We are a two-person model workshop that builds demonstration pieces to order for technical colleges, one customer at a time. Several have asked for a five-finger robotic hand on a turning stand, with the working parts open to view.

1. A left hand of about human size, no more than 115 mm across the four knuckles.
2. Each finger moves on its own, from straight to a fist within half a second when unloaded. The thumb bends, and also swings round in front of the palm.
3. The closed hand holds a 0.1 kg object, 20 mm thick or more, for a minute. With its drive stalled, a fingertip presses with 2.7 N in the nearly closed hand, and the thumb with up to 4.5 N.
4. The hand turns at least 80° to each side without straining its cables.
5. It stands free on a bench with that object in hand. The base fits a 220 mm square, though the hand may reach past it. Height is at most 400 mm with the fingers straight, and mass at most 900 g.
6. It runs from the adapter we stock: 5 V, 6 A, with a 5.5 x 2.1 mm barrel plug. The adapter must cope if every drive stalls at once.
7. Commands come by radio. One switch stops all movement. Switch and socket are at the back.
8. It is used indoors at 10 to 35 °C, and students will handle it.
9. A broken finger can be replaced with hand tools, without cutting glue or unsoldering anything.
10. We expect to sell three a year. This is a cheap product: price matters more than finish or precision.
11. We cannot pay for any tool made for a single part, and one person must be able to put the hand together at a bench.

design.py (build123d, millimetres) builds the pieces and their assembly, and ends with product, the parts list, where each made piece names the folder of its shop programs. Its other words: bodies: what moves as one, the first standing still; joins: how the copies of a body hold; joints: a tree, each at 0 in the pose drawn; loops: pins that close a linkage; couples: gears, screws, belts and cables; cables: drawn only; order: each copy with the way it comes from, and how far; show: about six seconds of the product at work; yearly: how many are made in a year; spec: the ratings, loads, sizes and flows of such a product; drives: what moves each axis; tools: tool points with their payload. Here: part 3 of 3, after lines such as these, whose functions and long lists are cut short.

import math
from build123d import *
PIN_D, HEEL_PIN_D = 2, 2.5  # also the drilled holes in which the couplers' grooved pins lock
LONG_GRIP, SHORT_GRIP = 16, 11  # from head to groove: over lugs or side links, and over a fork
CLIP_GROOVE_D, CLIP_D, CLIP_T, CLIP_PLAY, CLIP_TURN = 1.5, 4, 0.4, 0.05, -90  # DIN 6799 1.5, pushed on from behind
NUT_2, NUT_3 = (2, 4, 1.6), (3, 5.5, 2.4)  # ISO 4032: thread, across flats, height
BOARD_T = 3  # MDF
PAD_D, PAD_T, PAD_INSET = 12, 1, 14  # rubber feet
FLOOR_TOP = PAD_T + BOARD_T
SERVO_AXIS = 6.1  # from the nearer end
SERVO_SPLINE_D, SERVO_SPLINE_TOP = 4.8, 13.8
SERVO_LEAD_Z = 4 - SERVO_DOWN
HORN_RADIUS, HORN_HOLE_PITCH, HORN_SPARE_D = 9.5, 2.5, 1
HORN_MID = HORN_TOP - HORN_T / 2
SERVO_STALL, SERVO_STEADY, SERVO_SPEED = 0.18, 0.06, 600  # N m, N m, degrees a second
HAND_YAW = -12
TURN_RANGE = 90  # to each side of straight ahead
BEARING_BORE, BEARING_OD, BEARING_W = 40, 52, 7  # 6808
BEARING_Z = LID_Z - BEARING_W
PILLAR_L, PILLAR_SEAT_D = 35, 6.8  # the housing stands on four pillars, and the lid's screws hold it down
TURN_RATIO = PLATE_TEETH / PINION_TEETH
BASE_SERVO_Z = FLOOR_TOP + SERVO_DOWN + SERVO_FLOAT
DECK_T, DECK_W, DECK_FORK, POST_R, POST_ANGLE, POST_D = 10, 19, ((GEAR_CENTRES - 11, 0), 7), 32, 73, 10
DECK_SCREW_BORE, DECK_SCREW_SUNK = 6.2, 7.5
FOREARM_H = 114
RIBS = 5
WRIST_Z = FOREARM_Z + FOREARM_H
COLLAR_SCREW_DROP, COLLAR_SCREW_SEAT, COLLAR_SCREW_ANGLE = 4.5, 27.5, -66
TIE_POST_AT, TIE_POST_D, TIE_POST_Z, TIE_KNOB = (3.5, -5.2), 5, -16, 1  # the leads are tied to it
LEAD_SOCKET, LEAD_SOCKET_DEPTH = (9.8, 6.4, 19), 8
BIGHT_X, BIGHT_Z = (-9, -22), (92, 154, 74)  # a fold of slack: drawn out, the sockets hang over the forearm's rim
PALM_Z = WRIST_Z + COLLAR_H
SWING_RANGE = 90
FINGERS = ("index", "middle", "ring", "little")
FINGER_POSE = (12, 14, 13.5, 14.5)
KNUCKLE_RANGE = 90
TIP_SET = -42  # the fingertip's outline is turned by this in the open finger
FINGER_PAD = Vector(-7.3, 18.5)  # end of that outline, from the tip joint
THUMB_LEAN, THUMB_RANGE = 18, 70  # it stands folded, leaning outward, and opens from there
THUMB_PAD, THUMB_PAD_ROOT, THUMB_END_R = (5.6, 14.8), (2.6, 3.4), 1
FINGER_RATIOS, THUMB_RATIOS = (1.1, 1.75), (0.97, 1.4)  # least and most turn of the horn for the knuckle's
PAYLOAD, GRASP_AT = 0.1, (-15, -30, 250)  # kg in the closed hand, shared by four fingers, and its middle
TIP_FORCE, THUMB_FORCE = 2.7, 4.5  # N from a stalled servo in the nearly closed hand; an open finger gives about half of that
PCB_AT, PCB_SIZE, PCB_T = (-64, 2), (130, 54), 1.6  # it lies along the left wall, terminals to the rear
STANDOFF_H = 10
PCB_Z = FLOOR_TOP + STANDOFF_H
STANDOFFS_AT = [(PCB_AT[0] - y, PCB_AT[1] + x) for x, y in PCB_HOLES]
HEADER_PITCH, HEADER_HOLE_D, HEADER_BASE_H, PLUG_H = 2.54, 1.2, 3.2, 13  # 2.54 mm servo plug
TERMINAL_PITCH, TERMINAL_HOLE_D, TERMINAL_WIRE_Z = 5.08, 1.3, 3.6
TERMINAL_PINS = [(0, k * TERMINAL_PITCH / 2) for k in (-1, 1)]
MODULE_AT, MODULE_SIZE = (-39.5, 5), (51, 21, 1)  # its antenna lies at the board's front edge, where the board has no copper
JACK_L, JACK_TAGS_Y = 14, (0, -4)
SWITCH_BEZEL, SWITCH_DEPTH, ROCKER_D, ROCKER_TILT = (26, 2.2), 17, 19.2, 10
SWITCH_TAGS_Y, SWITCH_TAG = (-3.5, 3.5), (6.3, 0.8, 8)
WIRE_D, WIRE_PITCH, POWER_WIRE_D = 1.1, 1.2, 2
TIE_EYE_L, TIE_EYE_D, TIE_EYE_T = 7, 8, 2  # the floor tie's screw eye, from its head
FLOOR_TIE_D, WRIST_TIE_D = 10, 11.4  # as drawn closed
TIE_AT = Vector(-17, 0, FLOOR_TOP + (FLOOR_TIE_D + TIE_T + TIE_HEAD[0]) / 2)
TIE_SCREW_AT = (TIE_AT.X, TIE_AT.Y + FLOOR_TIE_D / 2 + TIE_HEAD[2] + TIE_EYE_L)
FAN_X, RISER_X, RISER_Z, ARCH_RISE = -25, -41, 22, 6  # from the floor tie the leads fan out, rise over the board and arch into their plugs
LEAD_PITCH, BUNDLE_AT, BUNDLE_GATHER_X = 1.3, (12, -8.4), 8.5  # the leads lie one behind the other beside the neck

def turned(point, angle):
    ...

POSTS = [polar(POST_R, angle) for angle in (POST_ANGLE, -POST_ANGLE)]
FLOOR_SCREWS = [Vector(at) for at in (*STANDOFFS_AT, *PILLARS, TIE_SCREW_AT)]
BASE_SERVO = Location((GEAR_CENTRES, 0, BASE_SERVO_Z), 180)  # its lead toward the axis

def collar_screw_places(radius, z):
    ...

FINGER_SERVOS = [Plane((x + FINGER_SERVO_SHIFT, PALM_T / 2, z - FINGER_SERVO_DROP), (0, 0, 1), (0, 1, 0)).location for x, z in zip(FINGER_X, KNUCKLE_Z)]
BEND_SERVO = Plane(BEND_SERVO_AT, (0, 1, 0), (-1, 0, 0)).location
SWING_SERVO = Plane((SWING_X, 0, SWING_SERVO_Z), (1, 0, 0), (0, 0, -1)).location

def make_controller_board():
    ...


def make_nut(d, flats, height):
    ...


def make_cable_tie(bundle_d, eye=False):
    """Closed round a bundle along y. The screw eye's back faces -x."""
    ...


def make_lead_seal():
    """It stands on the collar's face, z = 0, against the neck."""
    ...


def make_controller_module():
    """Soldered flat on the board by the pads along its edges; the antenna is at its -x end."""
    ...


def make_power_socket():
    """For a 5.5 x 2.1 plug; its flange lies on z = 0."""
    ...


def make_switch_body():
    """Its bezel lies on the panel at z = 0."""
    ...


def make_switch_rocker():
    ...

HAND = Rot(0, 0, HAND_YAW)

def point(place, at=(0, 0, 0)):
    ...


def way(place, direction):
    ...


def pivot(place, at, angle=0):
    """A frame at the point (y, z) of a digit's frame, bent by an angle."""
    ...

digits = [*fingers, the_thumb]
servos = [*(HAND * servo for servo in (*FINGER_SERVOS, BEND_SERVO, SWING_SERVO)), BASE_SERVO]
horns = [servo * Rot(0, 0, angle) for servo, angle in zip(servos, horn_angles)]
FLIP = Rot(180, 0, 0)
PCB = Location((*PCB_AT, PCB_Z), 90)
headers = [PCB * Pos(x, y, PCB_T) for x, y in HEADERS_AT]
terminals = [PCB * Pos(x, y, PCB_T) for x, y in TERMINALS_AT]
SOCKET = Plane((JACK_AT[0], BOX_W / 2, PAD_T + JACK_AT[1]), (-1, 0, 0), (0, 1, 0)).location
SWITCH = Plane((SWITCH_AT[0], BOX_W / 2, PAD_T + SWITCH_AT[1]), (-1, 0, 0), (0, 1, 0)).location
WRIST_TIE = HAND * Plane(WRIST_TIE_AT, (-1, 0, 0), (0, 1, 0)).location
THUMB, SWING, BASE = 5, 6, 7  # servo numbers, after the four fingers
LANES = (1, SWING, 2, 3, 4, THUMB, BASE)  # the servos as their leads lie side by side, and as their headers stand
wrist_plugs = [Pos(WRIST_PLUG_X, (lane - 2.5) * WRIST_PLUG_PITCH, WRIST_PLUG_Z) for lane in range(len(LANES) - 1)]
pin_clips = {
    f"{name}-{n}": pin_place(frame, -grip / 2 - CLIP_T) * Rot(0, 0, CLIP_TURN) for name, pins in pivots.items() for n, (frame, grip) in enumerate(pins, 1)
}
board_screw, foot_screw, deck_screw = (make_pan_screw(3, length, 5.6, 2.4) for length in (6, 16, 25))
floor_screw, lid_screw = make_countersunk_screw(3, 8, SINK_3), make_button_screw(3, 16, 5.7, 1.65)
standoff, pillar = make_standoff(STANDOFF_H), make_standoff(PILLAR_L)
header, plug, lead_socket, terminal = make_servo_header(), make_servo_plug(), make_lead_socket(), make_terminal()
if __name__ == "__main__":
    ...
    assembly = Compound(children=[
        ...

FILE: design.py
        *[Pos(p.X, p.Y, BASE_SERVO_Z - DECK_T + DECK_SCREW_SUNK) * FLIP * deck_screw for p in POSTS],  # Deck screw
        *[Pos(x, y, FLOOR_TOP) * standoff for x, y in STANDOFFS_AT],  # Standoff
        *[Pos(p.X, p.Y, PAD_T) * FLIP * floor_screw for p in FLOOR_SCREWS],  # Floor screw
        Plane(TIE_AT, (0, 0, 1), (0, -1, 0)).location * make_cable_tie(FLOOR_TIE_D, eye=True),  # Floor tie-1
        Pos(*TIE_SCREW_AT, FLOOR_TOP + TIE_EYE_T) * make_nut(*NUT_3),  # Tie nut-1
        WRIST_TIE * make_cable_tie(WRIST_TIE_D),  # Wrist tie-1
        HAND * Pos(0, 0, PALM_Z) * make_lead_seal(),  # Lead seal-1
        *[Pos(x, y, PCB_Z + PCB_T) * board_screw for x, y in STANDOFFS_AT],  # Board screw
        PCB * make_controller_board(),  # Controller board-1
        PCB * Pos(*MODULE_AT, PCB_T) * make_controller_module(),  # Controller module-1
        *[place * header for place in headers],  # Servo header
        *[place * Pos(0, 0, HEADER_BASE_H) * plug for place in headers],  # Servo plug
        *[HAND * place * plug for place in wrist_plugs],  # Wrist plug
        *[HAND * place * lead_socket for place in wrist_plugs],  # Lead socket
        *[place * terminal for place in terminals],  # Terminal
        SOCKET * make_power_socket(),  # Power socket-1
        SWITCH * make_switch_body(),  # Switch body-1
        SWITCH * make_switch_rocker(),  # Switch rocker-1
        SOCKET * Pos(0, 0, -BOARD_T) * FLIP * make_nut(12, 14, 2.5),  # Panel nut-1
    ])


# ---------------------------------------------------------------- Product


def made(name, material, finish):
    return {"folder": name.lower().replace(" ", "_"), "material": material, "finish": finish}


def thread(male, d, pitch, z0, z1):
    return [{"male": male, "d": d, "pitch": pitch, "from": [0, 0, z0], "to": [0, 0, z1]}]


def grooved(kind, grams):
    return {"bought": f"grooved pin {kind}", "material": "free-cutting steel", "finish": BLACKENED, "grams": grams}


def headed(grip, grams):
    return {"bought": f"headed hinge pin {PIN_D} h7 x {grip}, with a groove for an E-clip", "material": "steel C45", "finish": BLACKENED, "grams": grams}


PRINTED = (
    "Bearing housing", "Servo deck", "Drive plate", "Pinion", "Hub", "Forearm", "Wrist collar", "Palm", "Knuckle block", "Thumb carrier",
    "First segment", "Middle segment", "Fingertip", "Coupler", "Side link", "Thumb segment", "Thumb tip", "Thumb coupler",
)
SERVO = "hobby servo MG90S, metal gears, 4.8 to 6 V, 0.8 A, 0.18 N m"
BEARING = "thin section bearing 40 x 52 x 7, radial, 3.4 kN"
SWITCH_UNIT = "round rocker switch, hole 23, on-off, 16 A 250 V"
BLACK, BLACKENED = "#1b1c1f plastic", "blackened steel"

pieces = {
    **{name: made(name, "MDF", "#23262b paint") for name in ("Floor", "Front wall", "Rear wall", "Side wall", "Lid", "Disc")},
    **{name: made(name, "PLA", BLACK) for name in PRINTED},
    **{name: made(name, "stainless spring steel 301", BLACKENED) for name in ("Finger pushrod", "Thumb pushrod")},
    "Controller board": made("Controller board", "FR4", "green plastic"),
    "Controller module": {"bought": "Raspberry Pi Pico W", "material": "FR4", "finish": "green plastic", "grams": 4},
    "Servo case": {"bought": SERVO, "material": "pa6, glass-filled", "finish": "#202226 plastic", "grams": 12.2},
    "Servo case screw": {"bought": SERVO, "material": "steel", "finish": "zinc steel", "grams": 0.1},
    "Servo output": {"bought": SERVO, "material": "brass", "finish": "brass", "grams": 0.7,
                     "threads": thread(False, 2, 0.4, SERVO_SPLINE_TOP - 5, SERVO_SPLINE_TOP)},
    "Servo horn": {"bought": "single-arm horn, 21-tooth spline 4.8 mm, as supplied with the MG90S",
                   "material": "pom", "finish": "black plastic", "grams": 0.3},
    "Bearing outer ring": {"bought": BEARING, "material": "bearing steel", "finish": "ground steel", "grams": 15.1},
    "Bearing inner ring": {"bought": BEARING, "material": "bearing steel", "finish": "ground steel", "grams": 13.3},
    "Bearing balls": {"bought": BEARING, "material": "steel balls in a brass cage", "finish": "brass", "grams": 3.5},
    **{name: headed(LONG_GRIP, 0.47) for name in ("Hinge pin", "Link pin")},
    **{name: headed(SHORT_GRIP, 0.34) for name in ("Joint pin", "Tip pin")},
    "Pin clip": {"bought": f"DIN6799 {CLIP_GROOVE_D}", "finish": BLACKENED},
    "Anchor pin": grooved("DIN 1472, half-length grooves, 2 x 16", 0.39),
    **{name: grooved("DIN 1472, half-length grooves, 2.5 x 6", 0.23) for name in ("Heel pin", "Thumb anchor pin")},
    **{name: grooved("DIN 1472, half-length grooves, 3 x 10", 0.55) for name in ("Foot dowel", "Swing pin")},
    "Eye sleeve": {"bought": "flanged spacer sleeve 3 x 2.5, bore 2.1, flange 5", "material": "free-cutting steel", "finish": BLACKENED, "grams": 0.12},
    **{name: {"bought": "TAPPING 2x8", "finish": BLACKENED} for name in ("Eye screw", "Ear screw")},
    **{name: {"bought": "TAPPING 2x10", "finish": BLACKENED} for name in ("Collar screw", "Block screw")},
    "Neck screw": {"bought": "TAPPING 2.9x13"},
    "Hub screw": {"bought": "TAPPING 2.9x16"},
    "Ear bolt": {"bought": "ISO7045 M2x12", "finish": BLACKENED},
    "Ear nut": {"bought": "ISO4032 M2", "finish": BLACKENED},
    "Horn screw": {"bought": "ISO7045 M2x5"},
    "Pinion screw": {"bought": "ISO7045 M2x8"},
    "Board screw": {"bought": "ISO7045 M3x6"},
    "Deck screw": {"bought": "ISO7045 M3x25"},
    "Lid screw": {"bought": "ISO7380 M3x16", "finish": BLACKENED},
    "Carrier screw": {"bought": "ISO10642 M2x6"},
    "Foot screw": {"bought": "ISO7045 M3x16"},
    "Floor screw": {"bought": "ISO10642 M3x8"},
    "Rubber foot": {"bought": f"FOOT {PAD_D}x{PAD_T}"},
    "Tie nut": {"bought": "ISO4032 M3"},
    **{name: {"bought": "INSERT M3x5"} for name in ("Foot insert", "Deck insert")},
    **{
        name: {"bought": f"hexagon standoff M3 x {length}, female-female, 5.5 across flats, brass", "material": "brass", "finish": "brass",
               "grams": grams, "threads": thread(False, 3, 0.5, 0, length)}
        for name, length, grams in (("Standoff", STANDOFF_H, 1.8), ("Pillar", PILLAR_L, 6))
    },
    "Floor tie": {"bought": "screw-mount nylon tie, strap 3.6, eye for M3, closed to 10 mm", "material": "pa66", "finish": "white plastic", "grams": 0.6},
    "Wrist tie": {"bought": "cable tie 3.6 x 140, nylon, 180 N", "material": "pa66", "finish": "white plastic", "grams": 0.5, "flexible": True},
    "Lead seal": {"bought": "hot-melt glue (EVA resin), black", "material": "EVA hot-melt resin", "finish": BLACK, "grams": 1.7},
    "Servo header": {"bought": "polarised pin header 1x3, 2.54 mm pitch, 3 A", "material": "pa66", "finish": "white plastic", "grams": 0.3},
    **{
        name: {"bought": "keyed crimp plug 1x3, 2.54 mm pitch, 3 A", "material": "pa66", "finish": "black plastic", "grams": 0.4}
        for name in ("Servo plug", "Wrist plug")
    },
    "Lead socket": {"bought": "keyed in-line crimp socket 1x3, 2.54 mm pitch, 3 A", "material": "pa66", "finish": "black plastic", "grams": 0.8},
    "Terminal": {"bought": "terminal block, 2 poles, pcb 5.08 mm, 300 V, 10 A", "material": "pa66", "finish": "green plastic", "grams": 1.8},
    "Power socket": {"bought": "DC barrel socket DC-099, panel 5.5 x 2.1, M12, 24 V 10 A", "material": "brass", "finish": "nickel", "grams": 6,
                     "threads": thread(True, 12, 1, -JACK_L, 0)},
    "Switch body": {"bought": SWITCH_UNIT, "material": "pa6", "finish": "black plastic", "grams": 6},
    "Switch rocker": {"bought": SWITCH_UNIT, "material": "pc", "finish": "black plastic", "grams": 2.5},
    "Panel nut": {"bought": "panel nut M12 x 1", "material": "brass", "finish": "nickel", "grams": 1.2, "threads": thread(False, 12, 1, 0, 2.5)},
}


def copies(name, *numbers):
    return [f"{name}-{n}" for n in numbers]


def xyz(v):
    return [round(c, 3) for c in Vector(v)]


def servo_unit(n):
    return [f"Servo case-{n}", *copies("Servo case screw", 2 * n - 1, 2 * n), f"Servo output-{n}"]


def ear_fixings(n):
    """The screws through a servo's two ears."""
    return [f"Ear screw-{n}", "Ear bolt-1" if n == BASE else f"Ear screw-{n + len(servos)}"]


def servo_fixed(n):
    return [*servo_unit(n)[:-1], *ear_fixings(n)]


def servo_moving(n):
    return [f"Servo output-{n}", f"Servo horn-{n}", {SWING: "Carrier screw-1", BASE: "Pinion screw-1"}.get(n, f"Horn screw-{n}")]


def hinge(name, on, moves, frame, axis=(1, 0, 0), **more):
    return {"name": name, "type": "hinge", "on": on, "moves": moves, "at": xyz(frame.position), "axis": xyz(way(frame, axis)), **more}


def pinned(first, second, frame):
    return {"between": [first, second], "at": xyz(frame.position), "axis": xyz(way(frame, (1, 0, 0)))}


def put(names, direction=None, travel=30):
    step = {"put": [names] if isinstance(names, str) else names}
    return step if direction is None else step | {"from": xyz(Vector(direction).normalized()), "travel": travel}


def put_by(names, *moves):
    return put(names) | {"path": [xyz(move) for move in moves]}


def clipped(pin):
    """A pivot pin and its clip."""
    return [pin, f"Pin clip-{list(pin_clips).index(pin) + 1}"]


def fit_pin(pin):
    return put(pin, way(pin_clips[pin], (0, 0, 1)))


def fit_clip(pin):
    return put(clipped(pin)[1], way(pin_clips[pin], (-1, 0, 0)), 8)


def drive(joint, n, least=1, most=1):
    """least, most: degrees of the horn to one degree of the joint, over its range."""
    by = [f"Servo case-{n}", f"Servo output-{n}"]
    return {"joint": joint, "by": by, "rated": round(SERVO_STEADY * least, 3), "peak": round(SERVO_STALL * least, 3), "speed": round(SERVO_SPEED / most)}


ACROSS, BACK, UP = (way(HAND, axis) for axis in ((1, 0, 0), (0, 1, 0), (0, 0, 1)))

PAIR, FOUR, SIX = (1, 2), (1, 2, 3, 4), (1, 2, 3, 4, 5, 6)
PAST_NOSE = (0, -0.1, 1)  # the thumb's way out from between its lugs
OUT_OF_GROOVE = (0, -0.35, -1)  # a first segment's way off its coupler

bodies = {
    "stand": ["Floor-1"],
    "hand": [
        "Palm-1", "Wrist collar-1", "Forearm-1", "Disc-1", "Hub-1", "Drive plate-1", "Bearing inner ring-1", "Swing pin-1", "Wrist tie-1", "Lead seal-1",
        *(copy for n in (*FOUR, SWING) for copy in servo_fixed(n)), *copies("Block screw", *range(1, 2 * len(FINGERS) + 1)),
        *(copy for name in ("Knuckle block", "Anchor pin", "Foot insert", "Foot screw") for copy in copies(name, *FOUR)),
        *(copy for name in ("Neck screw", "Foot dowel", "Hub screw") for copy in copies(name, *PAIR)), *copies("Collar screw", *range(1, RIBS + 1)),
        *copies("Wrist plug", *SIX), *copies("Lead socket", *SIX),
    ],
    "pinion": ["Pinion-1", *servo_moving(BASE)],
    "thumb carrier": ["Thumb carrier-1", "Thumb anchor pin-1", *servo_fixed(THUMB), *servo_moving(SWING)],
    "switch rocker": ["Switch rocker-1"],
}
joints = [
    hinge("base turn", "stand", "hand", Pos(0, 0, BEARING_Z + BEARING_W / 2), UP, range=[-TURN_RANGE - HAND_YAW, TURN_RANGE - HAND_YAW]),
    hinge("base servo", "stand", "pinion", BASE_SERVO, UP),
    hinge("thumb swing", "hand", "thumb carrier", servos[SWING - 1], (0, 0, -1), range=[0, SWING_RANGE]),
    hinge("switch", "stand", "switch rocker", SWITCH, (-1, 0, 0), range=[0, 2 * ROCKER_TILT]),
]
couples = [{"follows": "base servo", "drive": "base turn", "ratio": -TURN_RATIO, "between": ["Pinion-1", "Drive plate-1"]}]
drives = [drive("base turn", BASE, TURN_RATIO, TURN_RATIO), drive("thumb swing", SWING)]
joins = [
    *([wall, "Floor-1", "glue"] for wall in ("Front wall-1", "Rear wall-1", *copies("Side wall", *PAIR), *copies("Rubber foot", *FOUR))),
    *([wall, side, "glue"] for wall in ("Front wall-1", "Rear wall-1") for side in copies("Side wall", *PAIR)),
    ["Switch body-1", "Rear wall-1", "snap"],
    ["Wrist tie-1", "Wrist collar-1", "tie"],
    ["Lead seal-1", "Wrist collar-1", "glue"],
    ["Swing pin-1", "Palm-1", "press"],
    *([dowel, "Forearm-1", "press"] for dowel in copies("Foot dowel", *PAIR)),
    *([insert, "Hub-1", "press"] for insert in copies("Foot insert", *FOUR)),  # knurled and melted in
    *([insert, "Bearing housing-1", "press"] for insert in copies("Deck insert", *PAIR)),  # knurled and melted in
    *([f"Servo horn-{n}", f"Servo output-{n}", "press"] for n in range(1, BASE + 1)),  # pushed on a spline and held by its screw
    *([f"Servo plug-{n}", f"Servo header-{n}", "press"] for n in range(1, BASE + 1)),  # plugged in by hand past a friction latch
    *([f"Wrist plug-{n}", f"Lead socket-{n}", "press"] for n in SIX),  # plugged in by hand past a friction latch
    *([part, "Controller board-1", "solder"] for part in ("Controller module-1", *copies("Servo header", *range(1, BASE + 1)), *copies("Terminal", *PAIR))),
]
tools = [{"on": "Palm-1", "at": xyz(point(HAND, GRASP_AT)), "payload_kg": PAYLOAD}]
loops, digit_steps = [], []

for n, (name, d) in enumerate(zip((*FINGERS, "thumb"), digits), 1):
    if n == THUMB:
        root, holder, anchor, span = "thumb carrier", "Thumb carrier-1", "Thumb anchor pin-1", [0, THUMB_RANGE]
        first, second, link, rod = "Thumb segment-1", "Thumb tip-1", "Thumb coupler-1", "Thumb pushrod-1"
    else:
        root, holder, anchor, span = "hand", f"Knuckle block-{n}", f"Anchor pin-{n}", [end - FINGER_POSE[n - 1] for end in (0, KNUCKLE_RANGE)]
        first, second, link, rod = (f"{piece}-{n}" for piece in ("First segment", "Middle segment", "Coupler", "Finger pushrod"))
    side = way(d["first"], (1, 0, 0))
    knuckle_pin, joint_pin = f"Hinge pin-{n}", f"Joint pin-{n}"
    bodies[root] += clipped(knuckle_pin)
    bodies |= {
        f"{name} first": [first, *clipped(joint_pin), f"Eye sleeve-{n}", f"Eye screw-{n}"], f"{name} second": [second, f"Heel pin-{n}"],
        f"{name} coupler": [link], f"{name} horn": servo_moving(n), f"{name} rod": [rod],
    }
    joints += [
        hinge(f"{name} knuckle", root, f"{name} first", d["first"], range=span),
        hinge(f"{name} second joint", f"{name} first", f"{name} second", d["second"]),
        hinge(f"{name} coupler pin", root, f"{name} coupler", d["coupler"]),
        hinge(f"{name} servo", root, f"{name} horn", servos[n - 1], (0, 0, 1)),
        hinge(f"{name} rod end", f"{name} horn", f"{name} rod", horns[n - 1] * Pos(HORN_RADIUS, 0, HORN_MID), (0, 0, 1)) | {"type": "ball"},
    ]
    loops += [pinned(f"{name} coupler", f"{name} second", d["heel"]), pinned(f"{name} rod", f"{name} first", d["eye"]) | {"type": "ball"}]
    drives.append(drive(f"{name} knuckle", n, *(THUMB_RATIOS if n == THUMB else FINGER_RATIOS)))
    joins += [[anchor, holder, "press"], [f"Heel pin-{n}", second, "press"]]
    steps = [
        put(second), put(f"Heel pin-{n}", -side), put(link, side),
        put(first, way(d["first"], (0, 0, -1) if n == THUMB else OUT_OF_GROOVE), 60), fit_pin(joint_pin), fit_clip(joint_pin),
    ]
    if n == THUMB:
        turn = {"turn": {"at": xyz(d["first"].position), "axis": xyz(side), "angle": 25}}
        onto_lugs = put(f"@{name}", way(d["first"], PAST_NOSE), 25) | turn
        tools.append({"on": second, "at": xyz(pivot(d["second"], turned(THUMB_PAD, -THUMB_LEAN)).position), "payload_kg": PAYLOAD / len(FINGERS)})
    else:
        tip, tip_pin, links, link_pins = f"Fingertip-{n}", f"Tip pin-{n}", copies("Side link", 2 * n - 1, 2 * n), copies("Link pin", 2 * n - 1, 2 * n)
        bodies |= {f"{name} tip": [tip, *clipped(tip_pin)], f"{name} links": [*links, *clipped(link_pins[0]), *clipped(link_pins[1])]}
        joints.append(hinge(f"{name} tip joint", f"{name} second", f"{name} tip", d["tip"]))
        joints.append(hinge(f"{name} link pin", f"{name} first", f"{name} links", d["links"]))
        loops.append(pinned(f"{name} links", f"{name} tip", d["lug"]))
        steps += [put(tip, way(d["second"], (0, 0, 1))), fit_pin(tip_pin), fit_clip(tip_pin)]
        steps += [put(links[1], side), *map(fit_pin, link_pins), put(links[0], -side), *map(fit_clip, link_pins)]
        onto_lugs = put(f"@{name}", UP + BACK / 2, 25)
        tools.append({"on": tip, "at": xyz(pivot(d["tip"], turned(FINGER_PAD, TIP_SET)).position), "payload_kg": PAYLOAD / len(FINGERS)})
    digit_steps += [  # all on the bench, where every pin has a straight way in
        {"group": name, "steps": steps},
        {"group": f"{name} unit", "steps": [put(holder), onto_lugs, fit_pin(knuckle_pin), fit_clip(knuckle_pin), put(anchor, -side)]},
        {"group": f"{name} crank", "steps": [put(rod), put(f"Servo horn-{n}") | {"along": rod}]},  # the loose horn goes over the Z-bend
    ]


def fit_crank(n, name):
    """The horn goes on its spline with the pushrod in it; the sleeve then goes through the eye, and is screwed to the lever."""
    out, side = way(servos[n - 1], (0, 0, 1)), way(digits[n - 1]["first"], (1, 0, 0))
    return [put(f"@{name} crank", out, 15), put(f"Horn screw-{n}", out, 8), put(f"Eye sleeve-{n}", side, 8), put(f"Eye screw-{n}", side, 12)]


def fit_finger(n):
    """From the index on, so that no neighbour stands in the way of the eye screw's driver."""
    lower, upper = ear_fixings(n)
    return [
        put(servo_unit(n), BACK), put(lower, BACK, 14), put(f"@{FINGERS[n - 1]} unit", UP, 25),
        put(copies("Block screw", 2 * n - 1, 2 * n), UP, 20), put(upper, BACK, 14), *fit_crank(n, FINGERS[n - 1]),
    ]


order = [
    *digit_steps,
    {"group": "hand unit", "steps": [
        put("Palm-1"),
        put(servo_unit(SWING), BACK), put_by(ear_fixings(SWING), -UP * 9, BACK * 20), put_by(f"Servo horn-{SWING}", -UP * 5, BACK * 20),
        *(step for n in FOUR for step in fit_finger(n)),
        put_by("@thumb unit", -ACROSS * 40), put_by("Carrier screw-1", -UP * 10, -ACROSS * 40), put("Swing pin-1", -UP),
        put_by(servo_unit(THUMB), -ACROSS * 8, -UP * 2.3, -ACROSS * 30), put(ear_fixings(THUMB), -ACROSS, 14), *fit_crank(THUMB, "thumb"),
        put("Wrist collar-1", -UP), put(copies("Neck screw", *PAIR), -UP), put("Wrist tie-1") | {"in_place": "tied"},
        put(copies("Wrist plug", *SIX), -UP), put("Lead seal-1") | {"in_place": "poured"},
    ]},
    {"group": "base drive", "steps": [
        put("Servo deck-1"), put(servo_unit(BASE), UP), put(ear_fixings(BASE), UP, 14), put("Ear nut-1", -UP, 14),
        put(f"Servo horn-{BASE}", UP, 8), put("Pinion-1", UP, 10), put("Pinion screw-1", UP, 10),
    ]},
    {"group": "turntable", "steps": [
        put("Bearing housing-1"), put(copies("Deck insert", *PAIR), UP), put(["Bearing outer ring-1", "Bearing balls-1", "Bearing inner ring-1"], UP),
        put("Hub-1", UP), put(copies("Foot insert", *FOUR), UP), put("Drive plate-1", -UP), put(copies("Hub screw", *PAIR), -UP),
        put("@base drive", -UP), put(copies("Deck screw", *PAIR), -UP),  # meshed with the servo centred, the dog pinned and the timing holes in line
    ]},
    {"group": "forearm unit", "steps": [put("Forearm-1"), put(copies("Foot dowel", *PAIR), -UP), put("Disc-1", -UP)]},
    {"group": "controller", "steps": [put("Controller board-1"), put(["Controller module-1", *copies("Servo header", *range(1, BASE + 1)), *copies("Terminal", *PAIR)], UP)]},
    put("Floor-1"), put([*copies("Standoff", *FOUR), *copies("Pillar", *FOUR), "Floor tie-1"], UP),
    put(copies("Floor screw", *range(1, len(FLOOR_SCREWS) + 1)), -UP), put("Tie nut-1", UP), put(copies("Rubber foot", *FOUR), -UP),
    put("Side wall-1", UP), put("Side wall-2", UP), put("Rear wall-1", UP, 60), put("Front wall-1", UP, 60),
    put("Power socket-1", (0, 1, 0)), put("Panel nut-1", (0, -1, 0)), put(["Switch body-1", "Switch rocker-1"], (0, 1, 0)),
    put("@controller", UP, 50), put(copies("Board screw", *FOUR), UP, 50),
    put("@turntable", UP, 60), put(copies("Servo plug", *range(1, BASE + 1)), UP),  # every lead is plugged and tied while the box is open
    put("Lid-1", UP), put(copies("Lid screw", *FOUR), UP), put("@forearm unit", UP), put(copies("Foot screw", *FOUR), UP, FOREARM_H + 10),
    put(copies("Lead socket", *SIX), UP, 80),  # they hang over the rim while the hand, held beside the forearm, is plugged in; then the slack is folded away
    put("@hand unit", UP, 80),
    *(put(f"Collar screw-{k}", way(HAND * place, (0, 0, 1)), 15) for k, place in enumerate(collar_screw_places(COLLAR_SCREW_SEAT, 0), 1)),
]


def wire(d, finish, corners):
    """A wire through corners (body, point), bent round each at three diameters or more."""
    bodies_at, points = zip(*corners)
    legs = [b - a for a, b in zip(points, points[1:])]
    through = [[bodies_at[0], xyz(points[0]), xyz(legs[0].normalized())]]
    room = [leg.length * (0.85 if k in (0, len(legs) - 1) else 0.48) for k, leg in enumerate(legs)]
    for k, (body, corner, before, after) in enumerate(zip(bodies_at[1:], points[1:], legs, legs[1:])):
        reach = min(room[k], room[k + 1], 9 * d)
        through += [[body, xyz(corner + leg.normalized() * side * reach), xyz(leg.normalized())] for side, leg in ((-1, before), (1, after))]
    return {"d": d, "finish": finish, "through": [*through, [bodies_at[-1], xyz(points[-1]), xyz(legs[-1].normalized())]]}


# How a lead's wires lie side by side
WIDE, DEEP, TALL, SLANT, FANNED = Vector(1, 0, 0), Vector(0, 1, 0), Vector(0, 0, 1), Vector(0.7, 0, 0.7), Vector(1, 1, 0)
SPREAD = HEADER_PITCH / WIRE_PITCH  # in a plug


def lead(corners):
    """A servo's three wires through corners (body, x, y, z, lie)."""
    frames = {"stand": Location(), "hand": HAND, "thumb carrier": HAND}
    return [
        wire(WIRE_D, "black rubber", [(body, point(frames[body], Vector(*at) + lie * k * WIRE_PITCH)) for body, *at, lie in corners])
        for k in (-1, 0, 1)
    ]


def into_the_wrist(n, from_z):
    """From beside the neck through collar and wrist tie to the plug in the forearm."""
    lane = LANES.index(n)
    tied_x, y = TIE_POST_AT[0] + TIE_POST_D / 2 + TIE_KNOB + 1.5 * WIRE_PITCH, BUNDLE_AT[1] + lane * LEAD_PITCH
    plug_x, plug_y, top = point(wrist_plugs[lane], (0, 0, PLUG_H))
    tied = [(BUNDLE_GATHER_X, y, from_z), (BUNDLE_AT[0], y, PALM_Z + 2), (tied_x, y, WRIST_Z - 3), (tied_x, y, WRIST_Z - 20)]
    return [*(("hand", *at, WIDE) for at in tied), *(("hand", plug_x, plug_y, z, WIDE * SPREAD) for z in (top + 5, top - 3))]


def lane_y(lane):
    return (lane - 3) * LEAD_PITCH


def to_the_board(lane):
    """Through the floor tie, then up over the board's edge and into the plug."""
    x, y, top = headers[lane].position + (0, 0, HEADER_BASE_H + PLUG_H)
    arch = [(RISER_X, y, top + ARCH_RISE), (x, y, top + ARCH_RISE), (x, y, top - 3)]
    return [("stand", FAN_X, lane_y(lane), TIE_AT.Z, -TALL), ("stand", RISER_X, y, RISER_Z, DEEP), *(("stand", *at, DEEP * SPREAD) for at in arch)]


def extension(lane):
    """From its socket round the bight in the forearm, and down the turntable's axis to the floor."""
    x, y, z = point(wrist_plugs[lane], (0, 0, LEAD_SOCKET_DEPTH - LEAD_SOCKET[2] + 3))
    (rising, falling), (under, high, low), aside, half_way = BIGHT_X, BIGHT_Z, lane_y(lane), (y + lane_y(lane)) / 2
    arm = [
        (x, y, z, WIDE * SPREAD), (x, y, under, WIDE * SPREAD - TALL), (rising, y, under, -WIDE - TALL), (rising, half_way, high, -WIDE - TALL),
        (falling, aside, high, WIDE - TALL), (falling, aside, low, WIDE + TALL), (0, aside, low, WIDE + TALL),
    ]
    return lead([*(("hand", *corner) for corner in arm), ("stand", 0, aside, TIE_AT.Z, WIDE - TALL), *to_the_board(lane)])


def finger_lead(n, from_z, *over_palm):
    x, y, z = point(FINGER_SERVOS[n - 1], (SERVO_AXIS, 0, SERVO_LEAD_Z))
    arch = [(x, y, z - 1.4, WIDE), (x, y, z + 4, FANNED), (x + 9, y, z + 4, DEEP)]
    return lead([*(("hand", *corner) for corner in (*arch, *over_palm)), *into_the_wrist(n, from_z)])


swing_exit, bend_exit, base_exit = (point(servo, (SERVO_AXIS - 1.4, 0, SERVO_LEAD_Z)) for servo in (SWING_SERVO, BEND_SERVO, BASE_SERVO))
base_lane = LANES.index(BASE)
supply_clamps, switch_clamps = ([point(terminal, (x + 1, y, TERMINAL_WIRE_Z)) for x, y in TERMINAL_PINS] for terminal in terminals)
socket_tags = [point(SOCKET, (1.2, y, -JACK_L - 3)) for y in JACK_TAGS_Y]
switch_tags = [point(SWITCH, (SWITCH_TAG[0] / 2, y, 2 - SWITCH_DEPTH - SWITCH_TAG[2])) for y in SWITCH_TAGS_Y]


def power_wire(finish, tag, clamp):
    return wire(POWER_WIRE_D, finish, [("stand", at) for at in (tag, tag - WIDE * 8, Vector(clamp.X, tag.Y, clamp.Z), clamp)])


# Supply: a 5 V 6 A plug-in adapter at the rear socket, two 1 mm2 wires to Terminal-1, then a 5 A quick fuse on the board against
# a stronger adapter, and two MOSFETs that shut out a reversed one or one of more than about 5.8 V.
# Logic rail, 5 V 0.2 A: from the MOSFETs through a Schottky diode to the controller module, and to a 3.3 V regulator for the current sensors and their ADC.
# Servo rail, 5 V, 5.6 A if all stall at once: through the rail MOSFET, Terminal-2 and the rear switch, which is the stop and cuts all seven
# drives; 1000 uF buffers it. The rail MOSFET conducts only while GP21 is high, so a reset or the watchdog shuts it too.
# Headers 1 to 7 (index, thumb swing, middle, ring, little, thumb bend, base), 0.8 A each at stall: each has a three-wire lead (ground, supply,
# pulse), pulsed by GP9 to GP15, a resettable fuse against a shorted lead, and its own 50 milliohm shunt and amplifier on ADC channels 0 to 6.
# The controller backs a blocked servo off to its steady 0.27 A, and shuts the rail if one stays over 0.4 A for 2 s, or all over 4 A for 0.2 s.
# Driver and position sensor are in the servo.
# The six leads of the hand end in the wrist plugs; an extension lead runs from each one's socket to its header.
cables = [
    *finger_lead(1, 192, (-38.5, -8, 227, WIDE), (-12, -7, 214.5, SLANT)),
    *finger_lead(2, 207, (-13.5, -7.5, 235.5, WIDE), (-3, -6, 224.5, SLANT)),
    *finger_lead(3, 196, (11.5, -8, 228, DEEP), (11.5, -7, 210, WIDE)),
    *finger_lead(4, 203, (36.5, -7, 224.5, DEEP), (15, -6.5, 215.5, TALL)),
    *lead([
        ("thumb carrier", *bend_exit, TALL), ("thumb carrier", bend_exit.X, 22, bend_exit.Z, TALL), ("hand", -36, 28, 200, TALL),
        ("hand", -22, 30, 212, TALL), ("hand", 5, 11, 203, SLANT), *into_the_wrist(THUMB, 192),
    ]),
    *lead([("hand", *swing_exit, DEEP), ("hand", -12.5, 0, swing_exit.Z, DEEP), ("hand", -11.5, -8.2, 225.5, TALL), *into_the_wrist(SWING, 200)]),
    *(cable for lane in range(base_lane) for cable in extension(lane)),
    *lead([
        ("stand", *base_exit, DEEP), ("stand", DECK_FORK[0][0] - DECK_T, 0, base_exit.Z, DEEP), ("stand", 0, lane_y(base_lane), TIE_AT.Z, -TALL),
        *to_the_board(base_lane),
    ]),
    power_wire("red rubber", socket_tags[0], supply_clamps[1]), power_wire("black rubber", socket_tags[1], supply_clamps[0]),
    *(power_wire("red rubber", tag, clamp) for tag, clamp in zip(switch_tags, switch_clamps)),
]


def curl(share, *names):
    return {f"{name} knuckle": share * KNUCKLE_RANGE - pose for name, pose in zip(FINGERS, FINGER_POSE) if name in names}


product = {
    "name": "Five-finger linkage hand on a turning stand",
    "yearly": 3,
    "pieces": pieces,
    "bodies": bodies,
    "joins": joins,
    "joints": joints,
    "loops": loops,
    "couples": couples,
    "drives": drives,
    "tools": tools,
    "cables": cables,
    "order": order,
    "show": [
        {"move": {"base turn": 50, "thumb knuckle": THUMB_RANGE, **curl(0, *FINGERS)}, "seconds": 0.8},
        {"move": {"thumb swing": SWING_RANGE, **curl(0.3, *FINGERS)}, "seconds": 0.6},
        {"move": {"thumb knuckle": 15, **curl(0.7, *FINGERS)}, "seconds": 0.7},
        {"move": {"base turn": -60}, "seconds": 1.1},
        {"move": {"thumb swing": 0, "thumb knuckle": THUMB_RANGE, **curl(0, *FINGERS)}, "seconds": 0.7},
        {"move": {"base turn": -20, "thumb knuckle": 0, **curl(1, *FINGERS)}, "seconds": 0.8},
        {"move": {"base turn": 20, **curl(0, "index", "middle")}, "seconds": 0.7},
        {"move": {"base turn": 0, **{f"{name} knuckle": 0 for name in FINGERS}}, "seconds": 0.7},
    ],
    "spec": {
        "grams": 680,
        "volts": 5,
        "loads": [  # what a stalled servo can press with at the end of its digit
            {"on": tool["on"], "newtons": newtons, "at": tool["at"], "way": xyz(way(d["second"], (0, side, 0)))}
            for d, tool, (newtons, side) in zip(digits, tools[1:], [*len(FINGERS) * [(TIP_FORCE, 1)], (THUMB_FORCE, -1)])
        ],
    },
}
